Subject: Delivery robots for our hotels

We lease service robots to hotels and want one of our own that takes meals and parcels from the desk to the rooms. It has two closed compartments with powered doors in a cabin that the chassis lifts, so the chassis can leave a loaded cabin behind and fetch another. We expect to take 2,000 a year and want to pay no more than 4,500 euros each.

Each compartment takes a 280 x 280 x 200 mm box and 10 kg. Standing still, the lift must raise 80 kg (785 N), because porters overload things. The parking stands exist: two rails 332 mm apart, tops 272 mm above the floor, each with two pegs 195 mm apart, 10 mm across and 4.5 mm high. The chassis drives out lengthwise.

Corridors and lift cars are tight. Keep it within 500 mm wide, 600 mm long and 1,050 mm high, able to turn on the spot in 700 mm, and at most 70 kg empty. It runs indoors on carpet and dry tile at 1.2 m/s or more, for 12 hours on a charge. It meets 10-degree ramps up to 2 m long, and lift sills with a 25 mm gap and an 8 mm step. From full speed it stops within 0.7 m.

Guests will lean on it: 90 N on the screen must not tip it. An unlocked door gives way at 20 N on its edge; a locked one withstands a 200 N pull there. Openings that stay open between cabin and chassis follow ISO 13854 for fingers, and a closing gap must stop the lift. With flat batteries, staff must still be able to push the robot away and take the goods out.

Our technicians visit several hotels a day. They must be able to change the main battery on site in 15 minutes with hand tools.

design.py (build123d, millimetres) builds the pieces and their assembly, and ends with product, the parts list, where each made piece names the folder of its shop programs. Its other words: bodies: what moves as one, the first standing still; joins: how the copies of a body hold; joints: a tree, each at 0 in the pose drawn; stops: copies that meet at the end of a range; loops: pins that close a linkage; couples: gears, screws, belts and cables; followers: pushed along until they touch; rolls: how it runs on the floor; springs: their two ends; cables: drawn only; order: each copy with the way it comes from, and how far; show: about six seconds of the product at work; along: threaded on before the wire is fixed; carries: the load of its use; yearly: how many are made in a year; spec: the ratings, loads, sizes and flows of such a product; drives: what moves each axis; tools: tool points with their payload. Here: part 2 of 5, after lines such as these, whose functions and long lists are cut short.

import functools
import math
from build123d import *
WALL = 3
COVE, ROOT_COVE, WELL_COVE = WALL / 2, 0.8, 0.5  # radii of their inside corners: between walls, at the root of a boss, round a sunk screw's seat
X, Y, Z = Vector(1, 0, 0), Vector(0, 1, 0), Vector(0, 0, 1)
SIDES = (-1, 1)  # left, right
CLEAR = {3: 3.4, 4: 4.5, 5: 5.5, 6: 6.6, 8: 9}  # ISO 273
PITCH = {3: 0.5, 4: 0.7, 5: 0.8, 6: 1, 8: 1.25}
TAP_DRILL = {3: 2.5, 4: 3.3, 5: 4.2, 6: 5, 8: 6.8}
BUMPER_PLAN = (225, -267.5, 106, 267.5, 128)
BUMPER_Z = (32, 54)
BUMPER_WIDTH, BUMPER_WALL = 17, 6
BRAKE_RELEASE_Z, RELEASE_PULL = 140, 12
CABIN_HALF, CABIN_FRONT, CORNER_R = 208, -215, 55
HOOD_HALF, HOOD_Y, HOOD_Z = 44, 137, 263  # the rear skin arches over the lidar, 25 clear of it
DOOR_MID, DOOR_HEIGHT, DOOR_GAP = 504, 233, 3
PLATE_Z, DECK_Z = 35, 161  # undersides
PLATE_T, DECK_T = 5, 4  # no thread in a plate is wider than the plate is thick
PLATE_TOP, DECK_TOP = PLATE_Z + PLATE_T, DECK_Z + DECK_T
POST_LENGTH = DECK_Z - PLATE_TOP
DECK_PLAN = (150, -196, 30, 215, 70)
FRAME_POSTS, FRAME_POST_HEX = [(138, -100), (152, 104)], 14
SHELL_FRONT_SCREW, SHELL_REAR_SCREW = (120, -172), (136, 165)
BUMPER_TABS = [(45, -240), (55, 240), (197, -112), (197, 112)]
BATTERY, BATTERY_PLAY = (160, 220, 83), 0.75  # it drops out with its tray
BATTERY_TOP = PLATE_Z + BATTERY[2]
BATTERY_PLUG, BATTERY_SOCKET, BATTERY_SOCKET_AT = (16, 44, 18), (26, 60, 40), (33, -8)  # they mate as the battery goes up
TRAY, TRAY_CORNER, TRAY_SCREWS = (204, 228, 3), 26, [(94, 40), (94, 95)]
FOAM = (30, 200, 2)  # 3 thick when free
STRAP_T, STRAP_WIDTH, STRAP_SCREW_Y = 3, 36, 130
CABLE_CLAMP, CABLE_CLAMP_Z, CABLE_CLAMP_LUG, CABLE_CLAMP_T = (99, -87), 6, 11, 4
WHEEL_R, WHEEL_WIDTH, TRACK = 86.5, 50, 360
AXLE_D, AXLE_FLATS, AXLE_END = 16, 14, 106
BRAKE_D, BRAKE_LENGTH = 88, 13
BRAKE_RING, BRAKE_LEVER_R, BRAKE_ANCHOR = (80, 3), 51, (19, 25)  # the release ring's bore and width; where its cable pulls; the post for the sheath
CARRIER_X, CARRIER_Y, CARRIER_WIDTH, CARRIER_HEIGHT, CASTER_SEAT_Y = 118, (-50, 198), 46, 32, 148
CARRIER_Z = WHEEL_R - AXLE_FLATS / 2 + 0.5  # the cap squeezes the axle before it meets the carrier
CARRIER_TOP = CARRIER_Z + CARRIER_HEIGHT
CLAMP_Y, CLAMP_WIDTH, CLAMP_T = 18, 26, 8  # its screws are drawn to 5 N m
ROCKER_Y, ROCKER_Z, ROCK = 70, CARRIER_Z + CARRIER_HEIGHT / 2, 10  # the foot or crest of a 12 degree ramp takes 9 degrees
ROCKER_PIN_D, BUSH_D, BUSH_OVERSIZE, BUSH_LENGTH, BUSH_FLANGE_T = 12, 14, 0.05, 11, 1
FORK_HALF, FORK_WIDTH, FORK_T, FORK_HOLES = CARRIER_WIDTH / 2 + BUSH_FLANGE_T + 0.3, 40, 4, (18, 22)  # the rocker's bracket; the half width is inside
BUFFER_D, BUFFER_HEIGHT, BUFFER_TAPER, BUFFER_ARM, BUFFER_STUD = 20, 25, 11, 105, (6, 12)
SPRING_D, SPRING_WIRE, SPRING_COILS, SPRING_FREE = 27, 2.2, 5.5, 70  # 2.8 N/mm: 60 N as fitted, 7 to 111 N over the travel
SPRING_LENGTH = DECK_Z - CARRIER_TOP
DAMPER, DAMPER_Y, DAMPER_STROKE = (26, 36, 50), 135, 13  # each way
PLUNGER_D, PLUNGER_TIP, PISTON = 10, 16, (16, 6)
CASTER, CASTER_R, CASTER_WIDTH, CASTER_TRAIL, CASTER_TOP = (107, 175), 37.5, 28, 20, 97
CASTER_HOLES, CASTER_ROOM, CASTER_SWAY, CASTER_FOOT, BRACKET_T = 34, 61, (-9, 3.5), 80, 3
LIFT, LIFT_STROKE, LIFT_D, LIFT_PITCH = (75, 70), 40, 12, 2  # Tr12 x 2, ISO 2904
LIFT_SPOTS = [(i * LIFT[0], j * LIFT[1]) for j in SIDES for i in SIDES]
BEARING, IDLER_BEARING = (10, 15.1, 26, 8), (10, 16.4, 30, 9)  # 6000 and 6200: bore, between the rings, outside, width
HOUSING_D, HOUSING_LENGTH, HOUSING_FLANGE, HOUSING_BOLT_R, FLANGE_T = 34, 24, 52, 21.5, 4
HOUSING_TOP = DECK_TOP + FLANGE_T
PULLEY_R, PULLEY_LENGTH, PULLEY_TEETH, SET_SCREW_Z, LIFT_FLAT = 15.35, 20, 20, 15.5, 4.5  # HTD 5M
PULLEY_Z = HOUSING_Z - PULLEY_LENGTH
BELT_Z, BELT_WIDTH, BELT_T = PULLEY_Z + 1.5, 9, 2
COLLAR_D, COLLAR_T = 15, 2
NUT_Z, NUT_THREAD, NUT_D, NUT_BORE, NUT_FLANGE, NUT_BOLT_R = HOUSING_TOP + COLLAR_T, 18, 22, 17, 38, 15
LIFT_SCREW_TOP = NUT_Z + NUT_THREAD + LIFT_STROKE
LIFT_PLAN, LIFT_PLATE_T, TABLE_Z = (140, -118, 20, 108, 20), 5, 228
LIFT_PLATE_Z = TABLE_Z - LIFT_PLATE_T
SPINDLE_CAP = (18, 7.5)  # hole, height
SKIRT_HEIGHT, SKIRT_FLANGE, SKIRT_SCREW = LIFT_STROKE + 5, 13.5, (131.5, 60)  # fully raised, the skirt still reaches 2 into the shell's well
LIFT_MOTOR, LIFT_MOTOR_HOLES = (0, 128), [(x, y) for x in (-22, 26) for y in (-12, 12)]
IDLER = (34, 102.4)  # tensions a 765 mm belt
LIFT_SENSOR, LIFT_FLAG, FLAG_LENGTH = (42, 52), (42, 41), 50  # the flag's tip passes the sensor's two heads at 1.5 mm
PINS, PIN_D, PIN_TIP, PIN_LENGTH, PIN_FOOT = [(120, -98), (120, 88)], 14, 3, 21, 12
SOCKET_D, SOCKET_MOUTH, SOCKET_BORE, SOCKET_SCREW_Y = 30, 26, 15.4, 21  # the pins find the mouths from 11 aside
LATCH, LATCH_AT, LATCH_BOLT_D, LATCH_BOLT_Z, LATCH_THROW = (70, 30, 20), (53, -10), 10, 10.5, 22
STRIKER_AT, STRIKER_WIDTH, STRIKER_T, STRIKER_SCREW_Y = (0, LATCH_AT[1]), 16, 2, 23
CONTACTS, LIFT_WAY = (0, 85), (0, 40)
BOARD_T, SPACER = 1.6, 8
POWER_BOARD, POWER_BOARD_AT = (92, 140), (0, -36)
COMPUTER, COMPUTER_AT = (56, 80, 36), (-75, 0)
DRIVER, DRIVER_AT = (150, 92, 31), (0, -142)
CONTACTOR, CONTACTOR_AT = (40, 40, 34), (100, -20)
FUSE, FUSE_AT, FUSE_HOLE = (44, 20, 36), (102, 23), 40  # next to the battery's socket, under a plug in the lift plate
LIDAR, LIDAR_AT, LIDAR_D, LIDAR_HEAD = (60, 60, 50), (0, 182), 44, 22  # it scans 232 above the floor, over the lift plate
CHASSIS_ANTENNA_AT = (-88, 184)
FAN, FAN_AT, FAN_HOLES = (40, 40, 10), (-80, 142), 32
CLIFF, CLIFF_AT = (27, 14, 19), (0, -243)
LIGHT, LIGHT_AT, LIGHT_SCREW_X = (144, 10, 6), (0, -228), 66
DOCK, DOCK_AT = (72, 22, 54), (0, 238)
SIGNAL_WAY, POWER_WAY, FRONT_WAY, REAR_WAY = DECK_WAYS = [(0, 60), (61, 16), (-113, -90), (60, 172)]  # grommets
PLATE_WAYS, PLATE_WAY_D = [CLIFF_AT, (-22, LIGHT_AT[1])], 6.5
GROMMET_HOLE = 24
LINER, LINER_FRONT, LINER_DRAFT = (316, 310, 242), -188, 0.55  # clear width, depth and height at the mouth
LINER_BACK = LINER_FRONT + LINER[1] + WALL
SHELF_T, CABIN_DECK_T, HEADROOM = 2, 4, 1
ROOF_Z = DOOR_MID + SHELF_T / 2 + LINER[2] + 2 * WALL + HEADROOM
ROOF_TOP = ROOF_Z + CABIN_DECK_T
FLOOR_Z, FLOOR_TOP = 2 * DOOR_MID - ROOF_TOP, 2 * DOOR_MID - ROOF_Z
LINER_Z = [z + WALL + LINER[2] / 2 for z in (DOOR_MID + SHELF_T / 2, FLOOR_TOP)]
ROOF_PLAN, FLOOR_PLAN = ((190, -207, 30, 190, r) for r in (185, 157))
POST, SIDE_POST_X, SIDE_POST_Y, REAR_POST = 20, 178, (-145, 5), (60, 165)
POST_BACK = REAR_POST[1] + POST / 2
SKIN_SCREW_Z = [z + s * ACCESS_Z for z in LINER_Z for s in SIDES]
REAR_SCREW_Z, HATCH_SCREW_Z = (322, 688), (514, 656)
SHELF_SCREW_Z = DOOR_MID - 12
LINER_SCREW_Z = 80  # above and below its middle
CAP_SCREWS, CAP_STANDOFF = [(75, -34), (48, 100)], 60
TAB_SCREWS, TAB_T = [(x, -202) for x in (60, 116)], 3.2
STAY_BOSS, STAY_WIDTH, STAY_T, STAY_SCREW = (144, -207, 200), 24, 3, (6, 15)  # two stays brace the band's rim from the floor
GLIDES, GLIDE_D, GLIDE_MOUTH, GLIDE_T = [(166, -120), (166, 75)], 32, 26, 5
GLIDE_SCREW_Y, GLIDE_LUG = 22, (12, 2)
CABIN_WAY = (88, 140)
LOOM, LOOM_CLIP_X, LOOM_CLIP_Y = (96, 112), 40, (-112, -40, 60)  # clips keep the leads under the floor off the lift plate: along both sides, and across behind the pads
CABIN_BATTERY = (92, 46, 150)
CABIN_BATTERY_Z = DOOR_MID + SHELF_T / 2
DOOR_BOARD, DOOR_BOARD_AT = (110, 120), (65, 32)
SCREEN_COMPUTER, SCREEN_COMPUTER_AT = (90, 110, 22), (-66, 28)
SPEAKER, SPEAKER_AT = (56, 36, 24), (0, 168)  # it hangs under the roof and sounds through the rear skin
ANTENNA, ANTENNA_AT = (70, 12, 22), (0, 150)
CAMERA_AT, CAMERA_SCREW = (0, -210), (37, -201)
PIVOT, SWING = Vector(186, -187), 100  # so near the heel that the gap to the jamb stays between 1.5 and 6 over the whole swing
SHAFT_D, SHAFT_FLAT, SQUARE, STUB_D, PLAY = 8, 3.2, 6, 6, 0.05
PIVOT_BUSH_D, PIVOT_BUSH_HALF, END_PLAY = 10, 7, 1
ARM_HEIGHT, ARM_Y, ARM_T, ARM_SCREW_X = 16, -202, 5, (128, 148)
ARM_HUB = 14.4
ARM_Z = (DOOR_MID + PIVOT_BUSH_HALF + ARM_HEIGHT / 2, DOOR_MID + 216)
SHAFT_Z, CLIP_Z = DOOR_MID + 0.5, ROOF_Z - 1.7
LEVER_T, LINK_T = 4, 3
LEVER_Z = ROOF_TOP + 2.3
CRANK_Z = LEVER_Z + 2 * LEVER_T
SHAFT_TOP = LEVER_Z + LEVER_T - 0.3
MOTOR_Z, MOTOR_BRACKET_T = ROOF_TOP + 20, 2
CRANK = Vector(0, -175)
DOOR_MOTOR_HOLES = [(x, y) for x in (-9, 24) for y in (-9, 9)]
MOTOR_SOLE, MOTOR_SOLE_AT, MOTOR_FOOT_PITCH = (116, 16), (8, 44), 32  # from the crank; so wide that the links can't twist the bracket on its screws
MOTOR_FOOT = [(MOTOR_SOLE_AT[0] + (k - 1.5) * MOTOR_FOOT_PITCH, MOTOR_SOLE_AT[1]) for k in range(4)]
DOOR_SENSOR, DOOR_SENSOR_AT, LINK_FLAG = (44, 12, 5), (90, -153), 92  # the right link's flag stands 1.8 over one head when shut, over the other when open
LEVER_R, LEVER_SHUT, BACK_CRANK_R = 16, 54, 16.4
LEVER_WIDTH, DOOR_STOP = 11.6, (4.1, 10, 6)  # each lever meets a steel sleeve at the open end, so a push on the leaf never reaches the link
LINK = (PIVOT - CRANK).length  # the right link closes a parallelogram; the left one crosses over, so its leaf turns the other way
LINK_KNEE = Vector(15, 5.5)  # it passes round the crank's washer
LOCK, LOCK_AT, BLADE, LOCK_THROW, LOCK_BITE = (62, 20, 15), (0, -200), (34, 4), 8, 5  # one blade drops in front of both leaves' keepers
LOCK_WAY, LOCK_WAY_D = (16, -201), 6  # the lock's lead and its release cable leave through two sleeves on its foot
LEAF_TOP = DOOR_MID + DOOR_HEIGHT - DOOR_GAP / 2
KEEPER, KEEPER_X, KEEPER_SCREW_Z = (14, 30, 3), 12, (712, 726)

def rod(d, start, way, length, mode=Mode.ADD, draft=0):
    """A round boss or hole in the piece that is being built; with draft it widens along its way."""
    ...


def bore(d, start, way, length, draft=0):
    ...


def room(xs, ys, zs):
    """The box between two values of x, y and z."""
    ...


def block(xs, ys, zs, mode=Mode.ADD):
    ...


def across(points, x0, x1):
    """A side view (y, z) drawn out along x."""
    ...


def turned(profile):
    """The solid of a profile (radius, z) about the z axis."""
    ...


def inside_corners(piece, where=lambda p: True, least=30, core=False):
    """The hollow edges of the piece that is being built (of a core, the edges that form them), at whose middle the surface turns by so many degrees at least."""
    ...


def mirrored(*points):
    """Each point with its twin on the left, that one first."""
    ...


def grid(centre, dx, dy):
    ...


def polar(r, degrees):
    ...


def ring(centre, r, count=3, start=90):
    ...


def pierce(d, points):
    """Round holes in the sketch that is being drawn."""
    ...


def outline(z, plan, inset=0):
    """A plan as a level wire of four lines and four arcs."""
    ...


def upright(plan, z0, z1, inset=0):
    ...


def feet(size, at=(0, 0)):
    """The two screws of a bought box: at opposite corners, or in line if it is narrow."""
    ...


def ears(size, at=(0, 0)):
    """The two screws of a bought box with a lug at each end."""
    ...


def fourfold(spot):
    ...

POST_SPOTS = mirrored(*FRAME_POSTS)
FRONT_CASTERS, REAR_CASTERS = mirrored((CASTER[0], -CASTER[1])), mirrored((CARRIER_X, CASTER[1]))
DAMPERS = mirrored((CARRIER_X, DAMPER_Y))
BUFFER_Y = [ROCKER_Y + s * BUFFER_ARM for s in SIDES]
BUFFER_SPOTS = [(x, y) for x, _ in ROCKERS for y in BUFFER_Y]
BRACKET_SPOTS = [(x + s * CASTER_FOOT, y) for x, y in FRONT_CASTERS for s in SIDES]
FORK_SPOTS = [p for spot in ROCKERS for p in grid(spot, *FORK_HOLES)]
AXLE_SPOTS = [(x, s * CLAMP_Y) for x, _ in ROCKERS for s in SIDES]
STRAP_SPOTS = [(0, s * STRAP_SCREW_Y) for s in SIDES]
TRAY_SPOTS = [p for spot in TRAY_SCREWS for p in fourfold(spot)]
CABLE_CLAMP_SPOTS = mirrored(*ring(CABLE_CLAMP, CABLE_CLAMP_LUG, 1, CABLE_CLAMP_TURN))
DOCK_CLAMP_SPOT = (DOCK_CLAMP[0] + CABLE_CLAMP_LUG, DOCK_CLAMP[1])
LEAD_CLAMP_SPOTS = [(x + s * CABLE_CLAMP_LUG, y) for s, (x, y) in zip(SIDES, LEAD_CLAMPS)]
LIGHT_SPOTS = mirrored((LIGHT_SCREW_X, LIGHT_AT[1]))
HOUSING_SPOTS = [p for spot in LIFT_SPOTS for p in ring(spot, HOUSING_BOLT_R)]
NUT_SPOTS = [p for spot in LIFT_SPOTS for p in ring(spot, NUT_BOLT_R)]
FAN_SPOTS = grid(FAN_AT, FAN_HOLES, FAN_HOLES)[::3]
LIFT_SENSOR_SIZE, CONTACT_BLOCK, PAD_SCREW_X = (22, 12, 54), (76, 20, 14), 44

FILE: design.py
def make_base_plate():
    with BuildPart() as plate:
        with BuildSketch():
            add(Face(outline(0, BUMPER_PLAN, BUMPER_WIDTH + 0.5)))
            with Locations(*mirrored((TRACK / 2 + 22, 0))):
                RectangleRounded(100, 2 * WHEEL_R + 5, 8, mode=Mode.SUBTRACT)
            with Locations(*mirrored((TRACK / 2, 0))):  # the brakes dip in here
                RectangleRounded(WHEEL_WIDTH + 2 * BRAKE_LENGTH + 6, 68, 6, mode=Mode.SUBTRACT)
            pierce(16, AXLE_SPOTS)  # a driver reaches the axle screws
            RectangleRounded(BATTERY[0] + 2 * BATTERY_PLAY, BATTERY[1] + 2 * BATTERY_PLAY, 8, mode=Mode.SUBTRACT)
            pierce(2 * CASTER_ROOM, FRONT_CASTERS)
            with Locations(*[(x, y + sum(CASTER_SWAY) / 2) for x, y in REAR_CASTERS]):
                SlotCenterToCenter(CASTER_SWAY[1] - CASTER_SWAY[0], 2 * CASTER_ROOM, rotation=90, mode=Mode.SUBTRACT)
            pierce(CLEAR[6], POST_SPOTS)
            pierce(5, BRACKET_SPOTS + FORK_SPOTS + STRAP_SPOTS + TRAY_SPOTS + mirrored(*BUMPER_TABS))
            pierce(4, CABLE_CLAMP_SPOTS)
            pierce(3, LIGHT_SPOTS)
            pierce(CLEAR[4], feet(CLIFF, CLIFF_AT) + feet(DOCK, DOCK_AT))
            pierce(PLATE_WAY_D, PLATE_WAYS)
        extrude(amount=PLATE_T)
    return plate.part


def make_battery_tray():
    with BuildPart() as tray:
        with BuildSketch():
            RectangleRounded(*TRAY[:2], TRAY_CORNER)
            pierce(CLEAR[5], TRAY_SPOTS)
        extrude(amount=TRAY[2])
    return tray.part


DECK_BOXES = {"Navigation computer": (COMPUTER, COMPUTER_AT), "Contactor": (CONTACTOR, CONTACTOR_AT), "Fuse holder": (FUSE, FUSE_AT),
              "Lidar": (LIDAR, LIDAR_AT), "Lift sensor": (LIFT_SENSOR_SIZE, LIFT_SENSOR)}
HUNG_BOXES = {"Wheel driver": (DRIVER, DRIVER_AT), "Battery socket": (BATTERY_SOCKET, BATTERY_SOCKET_AT)}  # upside down under the deck
DECK_BOX_SPOTS = [p for box in DECK_BOXES.values() for p in feet(*box)] + [p for at in DAMPERS for p in feet(DAMPER, at)]
HUNG_BOX_SPOTS = [(x, 2 * at[1] - y) for size, at in HUNG_BOXES.values() for x, y in feet(size, at)]


def make_deck():
    with BuildPart() as deck:
        with BuildSketch():
            add(Face(outline(0, DECK_PLAN)))
            with Locations((0, FRAME_POSTS[1][1])):  # ears for the rear posts
                RectangleRounded(2 * FRAME_POSTS[1][0] + 20, 30, 8)
            pierce(CLEAR[6], POST_SPOTS)
            pierce(HOUSING_D + 0.3, LIFT_SPOTS)
            pierce(4, [*HOUSING_SPOTS, *mirrored(SHELL_FRONT_SCREW, SHELL_REAR_SCREW), *BUFFER_SPOTS, *LEAD_CLAMP_SPOTS, DOCK_CLAMP_SPOT])
            pierce(PLUNGER_TIP + 1, DAMPERS)
            pierce(14, [LIFT_MOTOR])
            pierce(CLEAR[4], [Vector(LIFT_MOTOR) + p for p in LIFT_MOTOR_HOLES] + DECK_BOX_SPOTS + HUNG_BOX_SPOTS)
            with Locations(*mirrored(IDLER)):  # the idlers slide to tension the belt
                SlotCenterToCenter(6, CLEAR[6], rotation=90, mode=Mode.SUBTRACT)
            pierce(3, board_holes(POWER_BOARD, POWER_BOARD_AT) + FAN_SPOTS + ears(ANTENNA, CHASSIS_ANTENNA_AT))
            pierce(34, [FAN_AT])
            pierce(GROMMET_HOLE, DECK_WAYS)
        extrude(amount=DECK_T)
    return deck.part


def tapped(d, start, way, depth):
    """A blind thread, drilled three pitches deeper."""
    core, drilled = TAP_DRILL[d], depth + 3 * PITCH[d]
    bore(d, start, way, depth)
    bore(core, start, way, drilled)
    add(Solid.make_cone(core / 2, 0, 0.3 * core, Plane(Vector(start) + way * drilled, z_dir=way)), mode=Mode.SUBTRACT)


def stepped(*steps, lead=0.5):
    """A shaft along z from its steps (diameter, end), with a lead-in at each end."""
    starts = [0] + [end for _, end in steps]
    side = [(d / 2, z) for (d, end), start in zip(steps, starts) for z in (start, end)]
    (r0, _), (r1, top) = side[0], side[-1]
    return [(r0 - lead, 0), (r0, lead), *side[1:-1], (r1, top - lead), (r1 - lead, top)]


def shaft(side, foot=None, head=None):
    """A turned piece from its side line; foot and head: (thread, depth) in its ends."""
    top = side[-1][1]
    with BuildPart() as part:
        add(turned([(0, 0), *side, (0, top)]))
        for hole, z, way in ((foot, 0, Z), (head, top, -Z)):
            if hole:
                tapped(hole[0], Z * z, way, hole[1])
    return part.part


POST_THREAD = (6, 15)
FRAME_POST_SIDE = stepped((FRAME_POST_HEX + 3, POST_LENGTH), lead=1.8)  # turning takes off the hexagon's corners


def make_frame_post():
    """A spanner holds it while its screws are driven."""
    with BuildPart() as post:
        with BuildSketch():
            RegularPolygon(FRAME_POST_HEX / 2, 6, major_radius=False)
        extrude(amount=POST_LENGTH)
        add(shaft(FRAME_POST_SIDE, POST_THREAD, POST_THREAD), mode=Mode.INTERSECT)
    return post.part


AXLE_SLOT = (AXLE_D + 0.1, WHEEL_R + AXLE_FLATS / 2 - CARRIER_Z)
CARRIER_CORNER, CLAMP_THREAD, BUFFER_THREAD = 6, (8, 17), (BUFFER_STUD[0], 17)
CASTER_SEAT_HOLES = grid((0, CASTER[1]), CASTER_HOLES, CASTER_HOLES)


def make_wheel_carrier():
    (nose, tail), wide, high = CARRIER_Y, CARRIER_WIDTH, CARRIER_HEIGHT
    with BuildPart() as carrier:
        with BuildSketch():
            with Locations((0, (nose + tail) / 2)):
                RectangleRounded(wide, tail - nose, CARRIER_CORNER)
            pierce(CLEAR[5], CASTER_SEAT_HOLES)
        extrude(amount=high)
        block((-wide, wide), (-AXLE_SLOT[0] / 2, AXLE_SLOT[0] / 2), (0, AXLE_SLOT[1]), Mode.SUBTRACT)
        block((-wide, wide), (CASTER_SEAT_Y, tail), (0, CASTER_TOP - CARRIER_Z), Mode.SUBTRACT)
        bore(BUSH_D, (-wide / 2, ROCKER_Y, high / 2), X, wide)
        for s, y in zip(SIDES, BUFFER_Y):
            bore(BUSH_D + 1, (s * wide / 2, ROCKER_Y, high / 2), X * -s, 0.5, draft=-45)
            tapped(CLAMP_THREAD[0], (0, s * CLAMP_Y, 0), Z, CLAMP_THREAD[1])
            tapped(BUFFER_THREAD[0], (0, y, high), -Z, BUFFER_THREAD[1])
    return carrier.part


FORK_HEIGHT = ROCKER_Z - PLATE_TOP + 14


def make_rocker_bracket():
    t, x = FORK_T, FORK_HALF + FORK_T / 2
    with BuildPart() as bracket:
        with BuildSketch(Plane.XZ):
            add(folded([(-x, FORK_HEIGHT), (-x, t / 2), (x, t / 2), (x, FORK_HEIGHT)], t))
        extrude(amount=FORK_WIDTH / 2, both=True)
        for a, b in grid((0, 0), *FORK_HOLES):
            bore(CLEAR[5], (a, b, 0), Z, t)
        bore(ROCKER_PIN_D, (-CARRIER_WIDTH, 0, ROCKER_Z - PLATE_TOP), X, 2 * CARRIER_WIDTH)  # H7
    return bracket.part


ROCKER_GROOVE, ROCKER_PIN_END = (9, 1.2), 2.5  # DIN 6799
ROCKER_CLIP_X = FORK_HALF + FORK_T + 0.3
ROCKER_PIN_LENGTH = 2 * (ROCKER_CLIP_X + ROCKER_GROOVE[1] + ROCKER_PIN_END)
ROCKER_PIN_SIDE = stepped((ROCKER_PIN_D - PLAY, ROCKER_PIN_LENGTH))
ROCKER_GROOVE_Z = (ROCKER_PIN_END, ROCKER_PIN_LENGTH - ROCKER_PIN_END - ROCKER_GROOVE[1])


def make_rocker_pin():
    with BuildPart() as pin:
        add(shaft(ROCKER_PIN_SIDE))
        for z in ROCKER_GROOVE_Z:
            add(sleeve(ROCKER_GROOVE[0], 2 * ROCKER_PIN_D, ROCKER_GROOVE[1]).translate(Z * z), mode=Mode.SUBTRACT)
    return pin.part


def make_axle_cap():
    with BuildPart() as cap:
        with BuildSketch():
            RectangleRounded(CLAMP_WIDTH, 2 * CLAMP_Y + 20, 5)
            pierce(CLEAR[8], [(0, s * CLAMP_Y) for s in SIDES])
        extrude(amount=CLAMP_T)
    return cap.part


def sleeve(inside, outside, length):
    with BuildPart() as part:
        with BuildSketch():
            Circle(outside / 2)
            Circle(inside / 2, mode=Mode.SUBTRACT)
        extrude(amount=length)
    return part.part


def make_rocker_spring():
    return sleeve(SPRING_D - 2 * SPRING_WIRE, SPRING_D, SPRING_LENGTH)


def folded(points, t):
    """The section of a sheet from its middle line, with square bends of one thickness inside."""
    line = [Vector(p) for p in points]
    normals = [Z.cross(b - a).normalized() * (t / 2) for a, b in zip(line, line[1:])]
    shifts = [normals[0], *(a + b for a, b in zip(normals, normals[1:])), normals[-1]]
    face = Face(Wire.make_polygon([p - n for p, n in zip(line, shifts)] + [p + n for p, n in zip(line, shifts)][::-1]))
    for k in range(1, len(line) - 1):
        inward = shifts[k] * math.copysign(1, normals[k - 1].cross(normals[k]).Z)
        for corner, r in ((line[k] + inward, t), (line[k] - inward, 2 * t)):
            face = face.fillet_2d(r, [face.vertices().sort_by_distance(corner)[0]])
    return face


def hat(half, high, reach, t):
    """The section of a bridge with two feet; half and high are inside."""
    right = [(half + t / 2, high + t / 2), (half + t / 2, t / 2), (reach, t / 2)]
    return folded([(-x, z) for x, z in right[::-1]] + right, t)


def make_caster_bracket():
    reach, wide = CASTER_FOOT + 9, 50
    with BuildPart() as bracket:
        with BuildSketch(Plane.XZ):
            add(hat(CASTER_ROOM + 2, CASTER_TOP - PLATE_TOP, reach, BRACKET_T))
        extrude(amount=wide / 2, both=True)
        fillet([e for e in bracket.edges().filter_by(Axis.Z) if abs(e.center().X) > reach - 1], 10)
        for x, y in grid((0, 0), CASTER_HOLES, CASTER_HOLES):
            bore(CLEAR[5], (x, y, 0), Z, CASTER_TOP)
        for s in SIDES:
            bore(CLEAR[5], (s * CASTER_FOOT, 0, 0), Z, BRACKET_T)
    return bracket.part


def make_battery_strap():
    with BuildPart() as strap:
        with BuildSketch(Plane.YZ):
            add(hat(BATTERY[1] / 2 + BATTERY_PLAY, BATTERY_TOP + FOAM[2] - PLATE_TOP, STRAP_SCREW_Y + 10, STRAP_T))
        extrude(amount=STRAP_WIDTH / 2, both=True)
        for x, y in STRAP_SPOTS:
            bore(CLEAR[5], (x, y, 0), Z, STRAP_T)
    return strap.part


# ---------------------------------------------------------------- lift

HOUSING_SIDE = stepped((HOUSING_D, HOUSING_LENGTH - FLANGE_T), (HOUSING_FLANGE, HOUSING_LENGTH))
HOUSING_BORE, BEARING_SEAT = 22, BEARING[2] - 0.01  # M7


def make_bearing_housing():
    with BuildPart() as housing:
        add(shaft(HOUSING_SIDE))
        bore(HOUSING_BORE, (0, 0, 0), Z, HOUSING_LENGTH)
        for z, way in ((0, Z), (HOUSING_LENGTH, -Z)):
            bore(BEARING_SEAT, Z * z, way, BEARING[3])
            bore(BEARING_SEAT + 1, Z * z, way, 0.5, draft=-45)
        for x, y in ring((0, 0), HOUSING_BOLT_R):
            bore(CLEAR[4], (x, y, HOUSING_LENGTH), -Z, FLANGE_T)
    return housing.part


RELIEF_D, RELIEF = 9.5, 4
JOURNAL_D = BEARING[0] + 0.005  # k5
LIFT_SCREW_SIDE = stepped((JOURNAL_D, HOUSING_TOP - PULLEY_Z), (COLLAR_D, NUT_Z - PULLEY_Z), (RELIEF_D, NUT_Z + RELIEF - PULLEY_Z), (LIFT_D, LIFT_SCREW_TOP - PULLEY_Z))
STOP_THREAD = (5, 11)


def make_lift_screw():
    with BuildPart() as screw:
        add(shaft(LIFT_SCREW_SIDE, head=STOP_THREAD))
        block((LIFT_FLAT, 10), (-10, 10), (0, PULLEY_LENGTH - 1), Mode.SUBTRACT)  # flat for the pulley's set screw
    return screw.part


NUT_LENGTH, NUT_FLANGE_T = LIFT_PLATE_Z - NUT_Z, 7
NUT_SIDE = stepped((NUT_D, NUT_LENGTH - NUT_FLANGE_T), (NUT_FLANGE, NUT_LENGTH))


def make_lift_nut():
    with BuildPart() as nut:
        add(shaft(NUT_SIDE))
        bore(LIFT_D, (0, 0, 0), Z, NUT_THREAD)
        bore(NUT_BORE, Z * NUT_THREAD, Z, NUT_LENGTH)  # the stop washer runs in here
        for x, y in ring((0, 0), NUT_BOLT_R):
            bore(4, (x, y, NUT_LENGTH), -Z, NUT_FLANGE_T)
    return nut.part


IDLER_SIDE = stepped((IDLER_BEARING[0] + 0.01, IDLER_BEARING[3] - 0.3), (14, DECK_Z - BELT_Z - 0.3))
IDLER_THREAD = (6, 11)


def make_idler_stud():
    return shaft(IDLER_SIDE, IDLER_THREAD, IDLER_THREAD)


PIN_SIDE = [(PIN_D / 2, 0), (PIN_D / 2, PIN_FOOT), (PIN_TIP / 2, PIN_LENGTH)]
PIN_THREAD = (6, 10)


def make_locating_pin():
    return shaft(PIN_SIDE, PIN_THREAD)


SOCKET_LENGTH = FLOOR_Z - TABLE_Z


def make_locating_socket():
    """A funnel leads into the bore, which has 0.6 of play all round; a ring groove from the top keeps the walls even."""
    top, r, mouth, hole = SOCKET_LENGTH, SOCKET_D / 2, SOCKET_MOUTH / 2, SOCKET_BORE / 2
    with BuildPart() as socket:
        with BuildSketch(Plane.XY.offset(top)):
            SlotOverall(2 * SOCKET_SCREW_Y + 12, SOCKET_D + 2, rotation=90)
        extrude(amount=-FLANGE_T, taper=1)
        rod(SOCKET_D, (0, 0, 0), Z, top, draft=0.6)
        add(turned([(0, 0), (mouth, 0), (hole, mouth - hole), (hole - 0.2, top), (0, top)]), mode=Mode.SUBTRACT)
        add(turned([(hole + 2.7, 7), (r - 2.7, 5), (r - 2.5, top), (hole + 2.5, top)]), mode=Mode.SUBTRACT)
        for s in SIDES:
            bore(CLEAR[4], (0, s * SOCKET_SCREW_Y, top), -Z, FLANGE_T)
    return socket.part


TABLE_BOX_SPOTS = feet(CONTACT_BLOCK, CONTACTS) + feet(LATCH, LATCH_AT)


def make_lift_plate():
    with BuildPart() as plate:
        with BuildSketch():
            add(Face(outline(0, LIFT_PLAN)))
            pierce(SPINDLE_CAP[0], LIFT_SPOTS)
            pierce(FUSE_HOLE, [FUSE_AT])
            pierce(CLEAR[4], NUT_SPOTS + TABLE_BOX_SPOTS)
            pierce(CLEAR[6], mirrored(*PINS))
            pierce(4, [LIFT_FLAG] + fourfold(SKIRT_SCREW))
            pierce(GROMMET_HOLE, [LIFT_WAY])
        extrude(amount=LIFT_PLATE_T)
    return plate.part


def make_lift_skirt():
    """It hangs flush from the lift plate's edge and keeps the well shut over the whole stroke."""
    low = -SKIRT_HEIGHT
    with BuildPart() as skirt:
        add(Solid.make_loft([outline(low, LIFT_PLAN, -0.5), outline(0, LIFT_PLAN)], ruled=True))
        add(Solid.make_loft([outline(low, LIFT_PLAN, WALL - 0.5), outline(-WALL, LIFT_PLAN, WALL)], ruled=True), mode=Mode.SUBTRACT)
        fillet(inside_corners(skirt), COVE)
        add(upright(LIFT_PLAN, -WALL, 0, SKIRT_FLANGE), mode=Mode.SUBTRACT)
        with Locations(*fourfold(SKIRT_SCREW)):
            Hole(CLEAR[4] / 2)
    return skirt.part


def make_striker():
    """The latch's bolt passes through it with 0.5 of play. Drawn with its feet on z = 0; it hangs under the cabin's floor."""
    with BuildPart() as striker:
        with BuildSketch(Plane.YZ):
            add(hat(12, SOCKET_LENGTH - LATCH_BOLT_Z + LATCH_BOLT_D / 2 + 0.5, STRIKER_SCREW_Y + 7, STRIKER_T))
        extrude(amount=STRIKER_WIDTH / 2, both=True)
        for s in SIDES:
            bore(CLEAR[4], Y * s * STRIKER_SCREW_Y, Z, STRIKER_T)
    return striker.part


# ---------------------------------------------------------------- cabin frame

SIDE_POSTS = mirrored(*[(SIDE_POST_X, y) for y in SIDE_POST_Y])
CABIN_POSTS = SIDE_POSTS + mirrored(REAR_POST)
PIVOTS = mirrored((PIVOT.X, PIVOT.Y))
SOCKET_SPOTS = [(x, y + s * SOCKET_SCREW_Y) for x, y in mirrored(*PINS) for s in SIDES]
PAD_SPOTS = mirrored((PAD_SCREW_X, CONTACTS[1]))
STRIKER_SPOTS = [(STRIKER_AT[0], STRIKER_AT[1] + s * STRIKER_SCREW_Y) for s in SIDES]
STAY_SPOTS = [(x + dx, y + dy) for x, y, _ in mirrored(STAY_BOSS) for dx, dy in mirrored(STAY_SCREW)]
GLIDE_SPOTS = [(x, y + s * GLIDE_SCREW_Y) for x, y in mirrored(*GLIDES) for s in SIDES]
LOOM_CLIPS = [(Vector(s * LOOM[0], y), X * -s) for y in LOOM_CLIP_Y for s in SIDES] + [(Vector(s * LOOM_CLIP_X, LOOM[1]), Y) for s in SIDES]  # where, and the way of its lug
LOOM_CLIP_SPOTS = [at + way * CABLE_CLAMP_LUG for at, way in LOOM_CLIPS]
DOOR_STOPS = mirrored(tuple(PIVOT + Vector(LEVER_R, (LEVER_WIDTH + DOOR_STOP[1]) / 2 + PLAY).rotate(Axis.Z, LEVER_SHUT + SWING)))
ROOF_BOXES = {"Screen computer": (SCREEN_COMPUTER, SCREEN_COMPUTER_AT), "Antenna": (ANTENNA, ANTENNA_AT)}
ROOF_BOX_SPOTS = [p for box in ROOF_BOXES.values() for p in ears(*box)]


def cabin_deck(hand):
    """What floor (-1) and roof (1) share: posts, pivots, tabs, door drive, stops, lock and cable ways."""
    with BuildSketch() as deck:
        add(Face(outline(0, ROOF_PLAN if hand > 0 else FLOOR_PLAN)))
        with Locations((0, PIVOT.Y)):  # ears for the pivots
            SlotCenterToCenter(2 * PIVOT.X, 18)
        pierce(PIVOT_BUSH_D, PIVOTS)
        pierce(CLEAR[6], CABIN_POSTS)
        pierce(CLEAR[4], feet(LOCK, LOCK_AT))
        pierce(LOCK_WAY_D, mirrored(LOCK_WAY))
        pierce(4, mirrored(*TAB_SCREWS) + DOOR_STOPS + [(hand * x, CRANK.Y + y) for x, y in MOTOR_FOOT])
        pierce(3, [(hand * x, y) for x, y in ears(DOOR_SENSOR, DOOR_SENSOR_AT)])
        pierce(GROMMET_HOLE, mirrored(CABIN_WAY))
    return deck.sketch


def make_cabin_floor():
    with BuildPart() as floor:
        with BuildSketch():
            add(cabin_deck(-1))
            with Locations((0, HOOD_Y - WALL - 1)):  # notch for the hood over the lidar
                RectangleRounded(2 * REAR_POST[0] - POST, 80, 3, align=(Align.CENTER, Align.MIN), mode=Mode.SUBTRACT)
            pierce(4, SOCKET_SPOTS + STRIKER_SPOTS + STAY_SPOTS + GLIDE_SPOTS + LOOM_CLIP_SPOTS)
            pierce(3, PAD_SPOTS)
        extrude(amount=CABIN_DECK_T)
    return floor.part

def make_cabin_roof():
    with BuildPart() as roof:
        with BuildSketch():
            add(cabin_deck(1))
            pierce(4, mirrored(*CAP_SCREWS))
            pierce(3, ROOF_BOX_SPOTS + ears(SPEAKER, SPEAKER_AT) + board_holes(DOOR_BOARD, DOOR_BOARD_AT) + mirrored(CAMERA_SCREW))
        extrude(amount=CABIN_DECK_T)
    return roof.part


def make_cabin_glide():
    """Drawn with its back on z = 0; it hangs under the cabin's floor, and its funnel finds a peg of the stand from 8 aside."""
    with BuildPart() as glide:
        with BuildSketch():
            SlotCenterToCenter(2 * GLIDE_SCREW_Y, GLIDE_LUG[0], rotation=90)
            pierce(CLEAR[4], [(0, s * GLIDE_SCREW_Y) for s in SIDES])
        extrude(amount=GLIDE_LUG[1])
        rod(GLIDE_D, (0, 0, 0), Z, GLIDE_T, draft=-2)
        bore(GLIDE_MOUTH, Z * GLIDE_T, -Z, GLIDE_T, draft=-40)
    return glide.part


SHELF_FRONT = CABIN_FRONT + WALL + 3


def make_shelf():
    t, face = SHELF_T, SIDE_POST_X - POST / 2
    half, (y0, y1) = LINER[0] / 2, SIDE_POST_Y
    with BuildPart() as shelf:
        with BuildSketch():
            add(Face(outline(0, (half, SHELF_FRONT, 5, LINER_BACK, 30))))
            with Locations((0, LINER_BACK)):  # tongue under the cabin battery
                RectangleRounded(CABIN_BATTERY[0], 2 * (POST_BACK - LINER_BACK), 5)
            with Locations((0, PIVOT.Y)):  # ears for the pivots
                SlotCenterToCenter(2 * PIVOT.X, 17)
            pierce(PIVOT_BUSH_D, PIVOTS)
        extrude(amount=t)
        with BuildSketch(Plane.XZ.offset(-y0 + POST / 2)):
            for s in SIDES:
                add(folded([(s * half, t / 2), (s * (face - t / 2), t / 2), (s * (face - t / 2), -19)], t))
        extrude(amount=y1 - y0 + POST, dir=Y)
        for x, y in SIDE_POSTS:
            bore(CLEAR[5], (x, y, SHELF_SCREW_Z - DOOR_MID + t / 2), X * -x, POST)
    return shelf.part


POST_SECTION = [(s * x, s * y) for s in SIDES for x, y in ((POST / 2, -POST / 2), (POST / 2, POST / 2), (4, POST / 2), (3, 6.5), (-3, 6.5), (-4, POST / 2))]  # two grooves for cable ties
CABIN_POST_LENGTH = ROOF_Z - FLOOR_TOP
SIDE_POST_HOLES = [(z, CLEAR[4]) for z in SKIN_SCREW_Z] + [(SHELF_SCREW_Z, 5)]
CABIN_BATTERY_SCREW_Z = CABIN_BATTERY_Z + CABIN_BATTERY[2] / 2
LINER_SCREW_HEIGHTS = [z + s * LINER_SCREW_Z for z in LINER_Z for s in SIDES]
REAR_POST_HOLES = [(z, CLEAR[4]) for z in LINER_SCREW_HEIGHTS] + [(z, 4) for z in (*REAR_SCREW_Z, *HATCH_SCREW_Z, CABIN_BATTERY_SCREW_Z)]


def cabin_post(holes):
    with BuildPart() as post:
        with BuildSketch():
            Polygon(*POST_SECTION, align=None)
        extrude(amount=CABIN_POST_LENGTH)
        for z, way in ((0, Z), (CABIN_POST_LENGTH, -Z)):
            tapped(POST_THREAD[0], Z * z, way, POST_THREAD[1])
        for z, d in holes:
            bore(d, (POST / 2, 0, z - FLOOR_TOP), -X, POST)
    return post.part


def make_side_post():
    return cabin_post(SIDE_POST_HOLES)


def make_rear_post():
    return cabin_post(REAR_POST_HOLES)


SEAL_LENGTH = 220
SEAL_HALF = [(0, SHELF_T / 2), (8, SHELF_T / 2), (8, 3), (0, 3), (0, 4.4), (-2.9, 8.5), (-3.5, 8), (-1, 4.4), (-1, 3.5), (-3, 3.5)]
SEAL_SECTION = [(y, -z) for y, z in SEAL_HALF[::-1]] + SEAL_HALF


def make_door_seal():
    """All four leaves stop on this strip's nose, and press its two lips back by 0.5 of their 3.5 mm. The other door gaps are open: it works indoors."""
    with BuildPart() as seal:
        with BuildSketch(Plane.YZ):
            Polygon(*SEAL_SECTION, align=None)
        extrude(amount=SEAL_LENGTH / 2, both=True)
    return seal.part


# ---------------------------------------------------------------- door drives

def d_hole(play):
    """A hole for the shaft with its flat toward +y."""
    with BuildSketch() as hole:
        Circle(SHAFT_D / 2 + play)
        with Locations((0, SHAFT_FLAT + play)):
            Rectangle(SHAFT_D, SHAFT_D, align=(Align.CENTER, Align.MIN), mode=Mode.SUBTRACT)
    return hole.sketch


SHAFT_THREAD = (4, 9)
CLIP_GROOVE = (6, 0.8)  # DIN 6799
DOOR_SHAFT_SIDE = stepped((STUB_D - 0.1, PIVOT_BUSH_HALF), (SHAFT_D, CLIP_Z - SHAFT_Z - 0.1), (CLIP_GROOVE[0], CLIP_Z - SHAFT_Z - 0.1 + CLIP_GROOVE[1]), (SHAFT_D, SHAFT_TOP - SHAFT_Z))
FLAT_SPAN, SQUARE_SPAN = (0, ARM_Z[1] + ARM_HEIGHT / 2 + END_PLAY - SHAFT_Z), (LEVER_Z - SHAFT_Z, SHAFT_TOP - SHAFT_Z)  # for the arms, for the lever


def square_end(z0, z1):
    """Cuts the shaft that is being built to a square."""
    wide, narrow = (-SHAFT_D, SHAFT_D), (-SQUARE / 2, SQUARE / 2)
    add(room(wide, wide, (z0, z1)).cut(room(narrow, narrow, (z0, z1))), mode=Mode.SUBTRACT)


def make_door_shaft():
    with BuildPart() as part:
        add(shaft(DOOR_SHAFT_SIDE, head=SHAFT_THREAD))
        block((-SHAFT_D, SHAFT_D), (SHAFT_FLAT, SHAFT_D), FLAT_SPAN, Mode.SUBTRACT)
        square_end(*SQUARE_SPAN)
    return part.part


ARM_HOLES = [x - PIVOT.X for x in ARM_SCREW_X]


def cast_arm():
    """The same either way up, with draft from its middle."""
    face, half = ARM_Y - PIVOT.Y, ARM_HEIGHT / 2
    with BuildPart() as arm:
        with BuildSketch():
            Polygon((ARM_HOLES[0] - 7, face), (-14, face), (-1, -5), (-5, -0.5), (-17, face + ARM_T), (ARM_HOLES[0] - 7, face + ARM_T), align=None)
        extrude(amount=half, taper=1)
        rod(ARM_HUB, (0, 0, 0), Z, half, draft=-1)
        bore(5.8, (0, 0, 0), Z, half, draft=2)  # cored for the broach
        mirror(about=Plane.XY)
    return arm.part


def make_door_arm():
    with BuildPart() as arm:
        add(cast_arm())
        extrude(d_hole(PLAY), amount=ARM_HEIGHT / 2, both=True, mode=Mode.SUBTRACT)
        bore(4, (0, 0, 0), Y, ARM_HUB)  # a set screw takes up the play on the flat; with the leaf open it faces the doorway
        for x in ARM_HOLES:
            bore(3.2, (x, ARM_Y - PIVOT.Y, 0), Y, ARM_T)
    return arm.part


def make_pivot_bush():
    """The upper leaf stands on it; the lower one stands on its shaft's clip, with end play under this bush."""
    r, hole, half, t = PIVOT_BUSH_D / 2 + 0.04, STUB_D / 2 + 0.05, PIVOT_BUSH_HALF, SHELF_T / 2
    low = END_PLAY - half
    return turned([(hole, low + 0.4), (hole + 0.4, low), (r - 0.3, low), (r, -t), (r, t), (6.5, t), (6.5, t + 2), (6.2, half), (hole + 0.4, half), (hole, half - 0.4)])


def lever_pin(s):
    tip = PIVOT + polar(LEVER_R, LEVER_SHUT)
    return Vector(s * tip.X, tip.Y)


def crank_pin(s):
    """From the crank's middle; the left pin lies one link from the left lever's."""
    if s > 0:
        return polar(LEVER_R, LEVER_SHUT)
    reach = lever_pin(s) - CRANK
    turn = math.acos((reach.length ** 2 + BACK_CRANK_R ** 2 - LINK ** 2) / (2 * reach.length * BACK_CRANK_R))
    return polar(BACK_CRANK_R, math.degrees(math.atan2(reach.Y, reach.X) + turn))


def lever(pins):
    with BuildPart() as part:
        with BuildSketch():
            Circle(7.6)
            for pin in pins:
                SlotCenterPoint(pin / 2, pin, LEVER_WIDTH)
            pierce(4, pins)
            Rectangle(SQUARE + PLAY, SQUARE + PLAY, mode=Mode.SUBTRACT)
        extrude(amount=LEVER_T)
    return part.part


def make_door_lever():
    return lever([crank_pin(1)])


def make_door_crank():
    return lever([crank_pin(s) for s in SIDES])


def make_door_link():
    eyes = [Vector(0, 0), Vector(LINK, 0)]
    with BuildPart() as link:
        with BuildSketch():
            for eye in eyes:
                SlotCenterPoint((eye + LINK_KNEE) / 2, eye, 7)
            with Locations((LINK_FLAG, 0)):
                RectangleRounded(8, 24, 2, align=(Align.CENTER, Align.MIN))
            with Locations(*eyes):
                Circle(5.7)
            pierce(5, eyes)  # H7
        extrude(amount=LINK_T)
    return link.part


def make_door_keeper():
    """Its upper edge, at y = 0, is level with the leaf's."""
    with BuildPart() as keeper:
        with BuildSketch():
            RectangleRounded(*KEEPER[:2], 1.5, align=(Align.CENTER, Align.MAX))
            pierce(3.2, [(0, z - LEAF_TOP) for z in KEEPER_SCREW_Z])
        extrude(amount=KEEPER[2])
    return keeper.part


def make_door_motor_bracket():
    t, foot = MOTOR_BRACKET_T, MOTOR_FOOT[0][1]
    top = MOTOR_Z - ROOF_TOP - t / 2
    with BuildPart() as bracket:
        with BuildSketch(Plane.YZ.offset(-16)):
            add(folded([(-17, top), (foot - 13, top), (foot - 13, t / 2), (foot, t / 2)], t))
        extrude(amount=48)
        with BuildSketch():
            with Locations(MOTOR_SOLE_AT):
                RectangleRounded(*MOTOR_SOLE, 3)
        extrude(amount=t)
        fillet(inside_corners(bracket), 1.5)
        bore(SHAFT_D + 3, (0, 0, top - t), Z, 2 * t)
        for x, y in DOOR_MOTOR_HOLES:
            bore(CLEAR[3], (x, y, 0), Z, top + t)
        with BuildSketch():  # the bracket is slid until both leaves shut together
            with Locations(*MOTOR_FOOT):
                SlotCenterToCenter(3, CLEAR[4])
        extrude(amount=t, mode=Mode.SUBTRACT)
    return bracket.part


# ---------------------------------------------------------------- circuit boards

def board_holes(size, at=(0, 0)):
    return grid(at, size[0] - 9, size[1] - 9)


def bare_board(size):
    with BuildPart() as board:
        with BuildSketch():
            Rectangle(*size)
            pierce(3.2, board_holes(size))
        extrude(amount=BOARD_T)
    return board.part


def make_power_board():
    return bare_board(POWER_BOARD)


def make_door_board():
    return bare_board(DOOR_BOARD)


# ---------------------------------------------------------------- bought parts

def make_screw(standard, d, length):
    with BuildPart() as screw:
        if standard == "ISO4026":
            rod(d, (0, 0, 0), -Z, length)
            high = 0
        else:
            r, high = {"ISO4762": ({3: 2.75, 4: 3.5, 5: 4.25, 6: 5, 8: 6.5}.get(d), d), "ISO7380": (min(0.95 * d, 5.25), 0.55 * d), "TAPPING": (0.95 * d, 0.83 * d)}[standard]
            crown = {"ISO4762": [(r, 0.9 * high), (0.9 * r, high)], "ISO7380": [(r, 0.15 * high), (0.9 * r, 0.4 * high), (0.41 * r, high)], "TAPPING": [(r, 0.58 * high), (0.65 * r, high)]}[standard]
            tip = (0.1 * d, 0.8 * d) if standard == "TAPPING" else (0.39 * d, 0.11 * d)
            add(turned([(0, -length), (tip[0], -length), (d / 2, tip[1] - length), (d / 2, 0), (r, 0), *crown, (0, high)]))
        with BuildSketch(Plane.XY.offset(high)):
            RegularPolygon(0.3 * d, 6)
        extrude(amount=-0.35 * d, mode=Mode.SUBTRACT)
    return screw.part


def make_link_pin():
    with BuildPart() as pin:
        add(turned([(0, -4), (2, -4), (2, 0), (2.5 - PLAY / 2, 0), (2.5 - PLAY / 2, 4), (4.5, 4), (4.5, 7), (0, 7)]))
        with BuildSketch(Plane.XY.offset(7)):
            RegularPolygon(1.25, 6, major_radius=False)
        extrude(amount=-2, mode=Mode.SUBTRACT)
    return pin.part


def make_clip(groove, outside, t):
    with BuildPart() as clip:
        add(sleeve(groove, outside, t))
        block((0, outside), (-0.43 * groove, 0.43 * groove), (0, t), Mode.SUBTRACT)
    return clip.part


def make_flanged_bush(inside, outside, flange, length):
    hole, r, t = inside / 2, outside / 2, BUSH_FLANGE_T
    return turned([(hole, -t), (flange / 2, -t), (flange / 2, 0), (r, 0), (r, length), (hole, length)])


def make_stud_foot(d, high, stud, taper=0):
    """A buffer or its seat on a threaded stud (diameter, length)."""
    with BuildPart() as foot:
        rod(d, (0, 0, 0), Z, high, draft=-taper)
        fillet(foot.edges().sort_by(Axis.Z)[-1], 2)
        rod(stud[0], (0, 0, 0), -Z, stud[1])
    return foot.part


def make_grommet(t):
    r = GROMMET_HOLE / 2
    return turned([(r - 1.5, -1.5), (r + 2, -1.5), (r + 2, 0), (r, 0), (r, t), (r + 2, t), (r + 2, t + 1.5), (r - 1.5, t + 1.5)])


def make_lead_bush():
    r = PLATE_WAY_D / 2 + 0.25  # its rubber is squeezed in the hole
    return turned([(2, -PLATE_T), (r - 0.5, -PLATE_T), (r, 1 - PLATE_T), (r, 0), (r + 1, 0), (r + 1, 1.5), (2, 1.5)])


def make_spindle_cap():
    r, top = SPINDLE_CAP[0] / 2 + 0.25, SPINDLE_CAP[1]  # its rubber is squeezed in the hole
    return turned([(0, top), (r - 1, top), (r + 1.5, top - 2.5), (r + 1.5, 0), (r, 0), (r, -3.5), (r - 0.5, -4.5), (r - 1, -4.5), (r - 1, top - 2.5), (r - 2, top - 1.5), (0, top - 1.5)])


def make_plug(d, t):
    r, back = d / 2, -t
    return turned([(0, 1), (r + 1, 1), (r + 2, 0), (r, 0), (r, back), (r + 1, back), (r - 0.5, back - 1.5), (r - 1.5, back - 1.5), (r - 1.5, 0), (0, 0)])


def make_standoff(d, length, stud):
    with BuildPart() as standoff:
        with BuildSketch():
            RegularPolygon({3: 2.75, 4: 3.5}[d], 6, major_radius=False)
        extrude(amount=length)
        rod(d, (0, 0, 0), -Z, stud)
        bore(d, Z * length, -Z, 2 * d + 0.5)
    return standoff.part


def make_hub_stator():
    """Along z, from the middle of the wheel; the axle points to -z."""
    end = AXLE_END - TRACK / 2
    with BuildPart() as stator:
        rod(AXLE_D, Z * end, Z, 21 - end)
        Cylinder(58, 32)
        for s in SIDES:
            block((-10, 10), (s * AXLE_FLATS / 2, s * 10), (end, -WHEEL_WIDTH / 2 - BRAKE_LENGTH), Mode.SUBTRACT)
    return stator.part


BRAKE_MID, BRAKE_TURN = -(WHEEL_WIDTH + BRAKE_LENGTH) / 2, math.degrees(RELEASE_PULL / BRAKE_LEVER_R)


def make_hub_brake():
    """Its magnet body is keyed on the axle; without current, springs press its lining on the rotor's cover."""
    groove = BRAKE_RING[1] + 0.2
    with BuildPart() as brake:
        rod(BRAKE_D, Z * -WHEEL_WIDTH / 2, -Z, BRAKE_LENGTH)
        chamfer(brake.edges().sort_by(Axis.Z)[0], 1)
        bore(AXLE_D, (0, 0, 0), -Z, WHEEL_WIDTH)
        for s in SIDES:  # a post for the release cable from either side
            block([s * x for x in BRAKE_ANCHOR], (0, BRAKE_LEVER_R + 5), (BRAKE_MID - 4.5, BRAKE_MID + 4.5))
        bore(4, (-BRAKE_D / 2, BRAKE_LEVER_R, BRAKE_MID), X, BRAKE_D)
        add(sleeve(BRAKE_RING[0] - 0.1, BRAKE_D + 0.4, groove).translate(Z * (BRAKE_MID - groove / 2)), mode=Mode.SUBTRACT)
    return brake.part


def make_brake_lever():
    """Turned by its cable, this ring lifts the lining on three ball ramps; the brake's springs turn it back."""
    with BuildPart() as part:
        with BuildSketch(Plane.XY.offset(BRAKE_MID)):
            Circle(BRAKE_D / 2)
            SlotCenterPoint((0, BRAKE_LEVER_R / 2), (0, BRAKE_LEVER_R), 9)
            Circle(BRAKE_RING[0] / 2, mode=Mode.SUBTRACT)
        extrude(amount=BRAKE_RING[1] / 2, both=True)
    return part.part


def make_damper_case():
    """Without current its valve is shut, and the oil holds the plunger where it stands."""
    chamber = PISTON[1] + 2 * DAMPER_STROKE
    with BuildPart() as damper:
        add(make_box(DAMPER))
        bore(PLUNGER_D + 0.1, (0, 0, 0), Z, DAMPER[2] / 2)
        bore(PISTON[0] + 0.1, Z * (DAMPER[2] - chamber) / 2, Z, chamber)
    return damper.part


def make_damper_plunger():
    """A light spring inside keeps its ball on the carrier."""
    ball, piston = CARRIER_TOP + PLUNGER_TIP / 2 - DECK_TOP, (DAMPER[2] - PISTON[1]) / 2
    with BuildPart() as plunger:
        with Locations(Z * ball):
            Sphere(PLUNGER_TIP / 2)
        rod(PLUNGER_D, Z * ball, Z, piston - ball)
        rod(PISTON[0], Z * piston, Z, PISTON[1])
    return plunger.part


def make_hub_rotor():
    half, r = WHEEL_WIDTH / 2 - 1, AXLE_D / 2 + PLAY
    return turned([(r, -half), (60, -half), (67, 3 - half), (67, half - 3), (60, half), (0, half + 2), (0, 21.2), (r, 21.2), (r, 16.2), (58.5, 16.2), (58.5, -16.2), (r, -16.2)])


def make_tyre():
    with BuildPart() as tyre:
        Cylinder(WHEEL_R, WHEEL_WIDTH)
        fillet(tyre.edges().filter_by(GeomType.CIRCLE), 10)
        Hole(67)
        for z in (-9, 7):
            add(sleeve(2 * WHEEL_R - 4, 2 * WHEEL_R + 2, 2).translate(Z * z), mode=Mode.SUBTRACT)
    return tyre.part


def make_caster_plate():
    with BuildPart() as plate:
        with BuildSketch(Plane.XY.offset(CASTER_TOP)):
            RectangleRounded(46, 46, 5)
            pierce(5, grid((0, 0), CASTER_HOLES, CASTER_HOLES))
        extrude(amount=-5)
        rod(34, Z * CASTER_TOP, -Z, 9)
        rod(10, Z * CASTER_TOP, -Z, 16)
        rod(16, Z * (CASTER_TOP - 15), -Z, 2)
    return plate.part


def make_caster_fork():
    crown, gap = CASTER_TOP - 9, CASTER_WIDTH / 2 + 0.3
    with BuildPart() as fork:
        rod(40, Z * crown, -Z, 5.9)
        bore(10.1, Z * crown, -Z, 6)
        for s in SIDES:
            add(across([(10, crown - 3), (-12, crown - 3), (-CASTER_TRAIL - 7, CASTER_R), (-CASTER_TRAIL - 4, CASTER_R - 7), (-CASTER_TRAIL + 5, CASTER_R - 7)], s * gap, s * (gap + 2.5)))
        rod(8, (-gap - 4, -CASTER_TRAIL, CASTER_R), X, 2 * gap + 8)
    return fork.part


def make_caster_wheel():
    with BuildPart() as wheel:
        Cylinder(CASTER_R, CASTER_WIDTH)
        fillet(wheel.edges().filter_by(GeomType.CIRCLE), 4)
        Hole(4.05)
    return wheel.part


def make_pulley():
    top = PULLEY_LENGTH
    with BuildPart() as pulley:
        with BuildSketch(Plane.XY.offset(1)):
            Circle(PULLEY_R)
            with PolarLocations(PULLEY_R - 0.6, PULLEY_TEETH):
                Circle(1.55, mode=Mode.SUBTRACT)
        extrude(amount=10)
        for d, z0, z1 in ((36, 0, 1), (36, 11, 12), (22, 12, top - 1), (14, top - 1, top)):
            rod(d, Z * z0, Z, z1 - z0)
        bore(BEARING[0], (0, 0, 0), Z, top)
        bore(4, Z * SET_SCREW_Z, X, 12)
    return pulley.part


def belt_line(out):
    """The belt's path, anticlockwise: round the pulleys, and backwards round the two idlers."""
    pulley, idler = PULLEY_R + out, out - BELT_T - IDLER_BEARING[2] / 2
    front_left, front_right, rear_left, rear_right = LIFT_SPOTS
    left, right = mirrored(IDLER)
    wheels = [(Vector(c), r) for c, r in ((front_left, pulley), (front_right, pulley), (rear_right, pulley), (right, idler), (LIFT_MOTOR, pulley), (left, idler), (rear_left, pulley))]
    spans = []
    for (a, ra), (b, rb) in zip(wheels, wheels[1:] + wheels[:1]):
        normal = (b - a).normalized().rotate(Axis.Z, -math.degrees(math.acos((ra - rb) / (b - a).length)))
        spans.append(Edge.make_line(a + normal * ra, b + normal * rb))
    return Wire([edge for k, span in enumerate(spans) for edge in (Edge.make_tangent_arc(spans[k - 1] @ 1, spans[k - 1] % 1, span @ 0), span)])


def make_belt():
    with BuildPart() as belt:
        with BuildSketch():
            add(Face(belt_line(BELT_T)))
            add(Face(belt_line(0)), mode=Mode.SUBTRACT)
        extrude(amount=BELT_WIDTH)
    return belt.part


def make_gearmotor(xs, wide, high, can, holes, thread, shaft_d):
    """A worm gearbox that stands on z = 0, its output on the z axis, its motor along +x."""
    with BuildPart() as motor:
        block(xs, (-wide / 2, wide / 2), (0, high))
        fillet(motor.edges().filter_by(Axis.Z), 3)
        rod(high - 1, (xs[1], 0, high / 2), X, can)
        bore(shaft_d + 0.1, (0, 0, 0), Z, high - 4)
        for x, y in holes:
            bore(thread, (x, y, 0), Z, 8)
    return motor.part


def make_lift_motor_shaft():
    with BuildPart() as part:
        rod(BEARING[0], (0, 0, 0), Z, DECK_TOP - PULLEY_Z + 30)
        block((LIFT_FLAT, 10), (-10, 10), (0, PULLEY_LENGTH - 1), Mode.SUBTRACT)
    return part.part


def make_door_motor_shaft():
    with BuildPart() as part:
        rod(SHAFT_D, Z * 0.3, Z, MOTOR_Z - CRANK_Z + 20)
        square_end(0, LEVER_T)
        bore(4, (0, 0, 0), Z, 9)
    return part.part


def case(size):
    with BuildPart() as part:
        with BuildSketch():
            RectangleRounded(*size[:2], 3)
        extrude(amount=size[2])
        chamfer(part.edges().group_by(Axis.Z)[-1], 1.5)
    return part.part


def make_box(size, fins=0):
    """A bought unit with two M4 threads in its foot."""
    with BuildPart() as box:
        add(case(size))
        for x, y in feet(size):
            bore(4, (x, y, 0), Z, 8)
        if fins:
            with Locations((0, 0, size[2])), GridLocations(6, 0, fins, 1):
                Box(3, size[1], 8, mode=Mode.SUBTRACT)
    return box.part


def make_lugged(size):
    """A bought unit with a lug at each end."""
    with BuildPart() as box:
        add(case(size))
        with BuildSketch():
            SlotOverall(size[0] + 19, 9)
            pierce(CLEAR[3], ears(size))
        extrude(amount=3)
    return box.part


def make_lidar():
    with BuildPart() as lidar:
        add(make_box(LIDAR))
        rod(LIDAR_D, Z * LIDAR[2], Z, LIDAR_HEAD, draft=-5)
    return lidar.part


def make_dock_contacts():
    with BuildPart() as dock:
        add(make_box(DOCK))
        block((-34, 34), (0, 15), (17, DOCK[2] - 2))
        for s in SIDES:
            block((s * 8, s * 28), (15, 18), (23, 47))
    return dock.part


def make_lift_contacts():
    with BuildPart() as contacts:
        add(make_box(CONTACT_BLOCK))
        for x in range(-25, 26, 10):
            rod(4, (x, 0, CONTACT_BLOCK[2]), Z, 2)
    return contacts.part


LATCH_COLLAR = (-25, 4, 14)  # where it starts, length, diameter


def make_latch_case():
    start, long, d = LATCH_COLLAR
    with BuildPart() as latch:
        add(make_box(LATCH))
        bore(LATCH_BOLT_D + 0.1, (-LATCH[0] / 2, 0, LATCH_BOLT_Z), X, LATCH[0])
        bore(d + 0.2, (start, 0, LATCH_BOLT_Z), X, long + LATCH_THROW)
    return latch.part


def make_latch_bolt():
    """Without power, a hook through the lidar slot draws it back by the eye in its tail."""
    start, long, d = LATCH_COLLAR
    tip, tail = STRIKER_AT[0] - STRIKER_WIDTH / 2 - 4 - LATCH_AT[0], LATCH[0] / 2 + 14
    with BuildPart() as bolt:
        rod(LATCH_BOLT_D, (tip, 0, LATCH_BOLT_Z), X, tail - tip)
        chamfer(bolt.edges().filter_by(GeomType.CIRCLE), 2)
        rod(d, (start, 0, LATCH_BOLT_Z), X, long)
        bore(5, (tail - 7, -LATCH_BOLT_D, LATCH_BOLT_Z), Y, 2 * LATCH_BOLT_D)
    return bolt.part


def blade(play=0, throw=0):
    """The door lock's blade with its head; with play and throw, the room that it runs in. The lock hangs upside down."""
    y, tip, neck = LOCK_AT[1] - ARM_Y + 0.5, ROOF_Z - LEAF_TOP + LOCK_BITE, LOCK[2] - 3
    half, ys = BLADE[0] / 2 + play, (y - play, y + BLADE[1] + play)
    return [room((-half, half), ys, (neck, tip)), room((-half - 2, half + 2), ys, (neck - 3 - throw, neck))]


def make_lock_case():
    with BuildPart() as lock:
        add(make_box(LOCK))
        add(blade(0.1, LOCK_THROW), mode=Mode.SUBTRACT)
    return lock.part


def make_lock_bolt():
    with BuildPart() as bolt:
        add(blade())
        chamfer(bolt.edges().group_by(Axis.Z)[-1], 1)
    return bolt.part


def make_battery_socket():
    """Its contacts float 1.5 each way behind a lead-in."""
    with BuildPart() as socket:
        add(make_box(BATTERY_SOCKET))
        with BuildSketch(Plane.XY.offset(DECK_Z - BATTERY_TOP)):
            RectangleRounded(BATTERY_PLUG[0] + 0.4, BATTERY_PLUG[1] + 0.4, 3.2)
        extrude(amount=-BATTERY_PLUG[2] - 2, mode=Mode.SUBTRACT)
        chamfer(socket.faces().sort_by(Axis.Z)[-1].inner_wires()[0].edges(), 1.5)
    return socket.part


def make_fan():
    with BuildPart() as fan:
        with BuildSketch():
            RectangleRounded(*FAN[:2], 3)
            Circle(18.5, mode=Mode.SUBTRACT)
            Circle(9)
            with PolarLocations(14, 7):
                Rectangle(12, 4, rotation=20)
            pierce(CLEAR[3], grid((0, 0), FAN_HOLES, FAN_HOLES))
        extrude(amount=FAN[2])
    return fan.part


def make_floor_light():
    with BuildPart() as light:
        add(case(LIGHT))
        for s in SIDES:
            bore(CLEAR[3], (s * LIGHT_SCREW_X, 0, 0), Z, LIGHT[2])
    return light.part


def make_switch_strip():
    """A bump squeezes it against the base plate's edge."""
    with BuildPart() as strip:
        add(upright(BUMPER_PLAN, PLATE_Z, BUMPER_Z[1] - 4, BUMPER_WALL + 0.5))
        add(upright(BUMPER_PLAN, PLATE_Z, BUMPER_Z[1], BUMPER_WIDTH - 3.5), mode=Mode.SUBTRACT)
    return strip.part
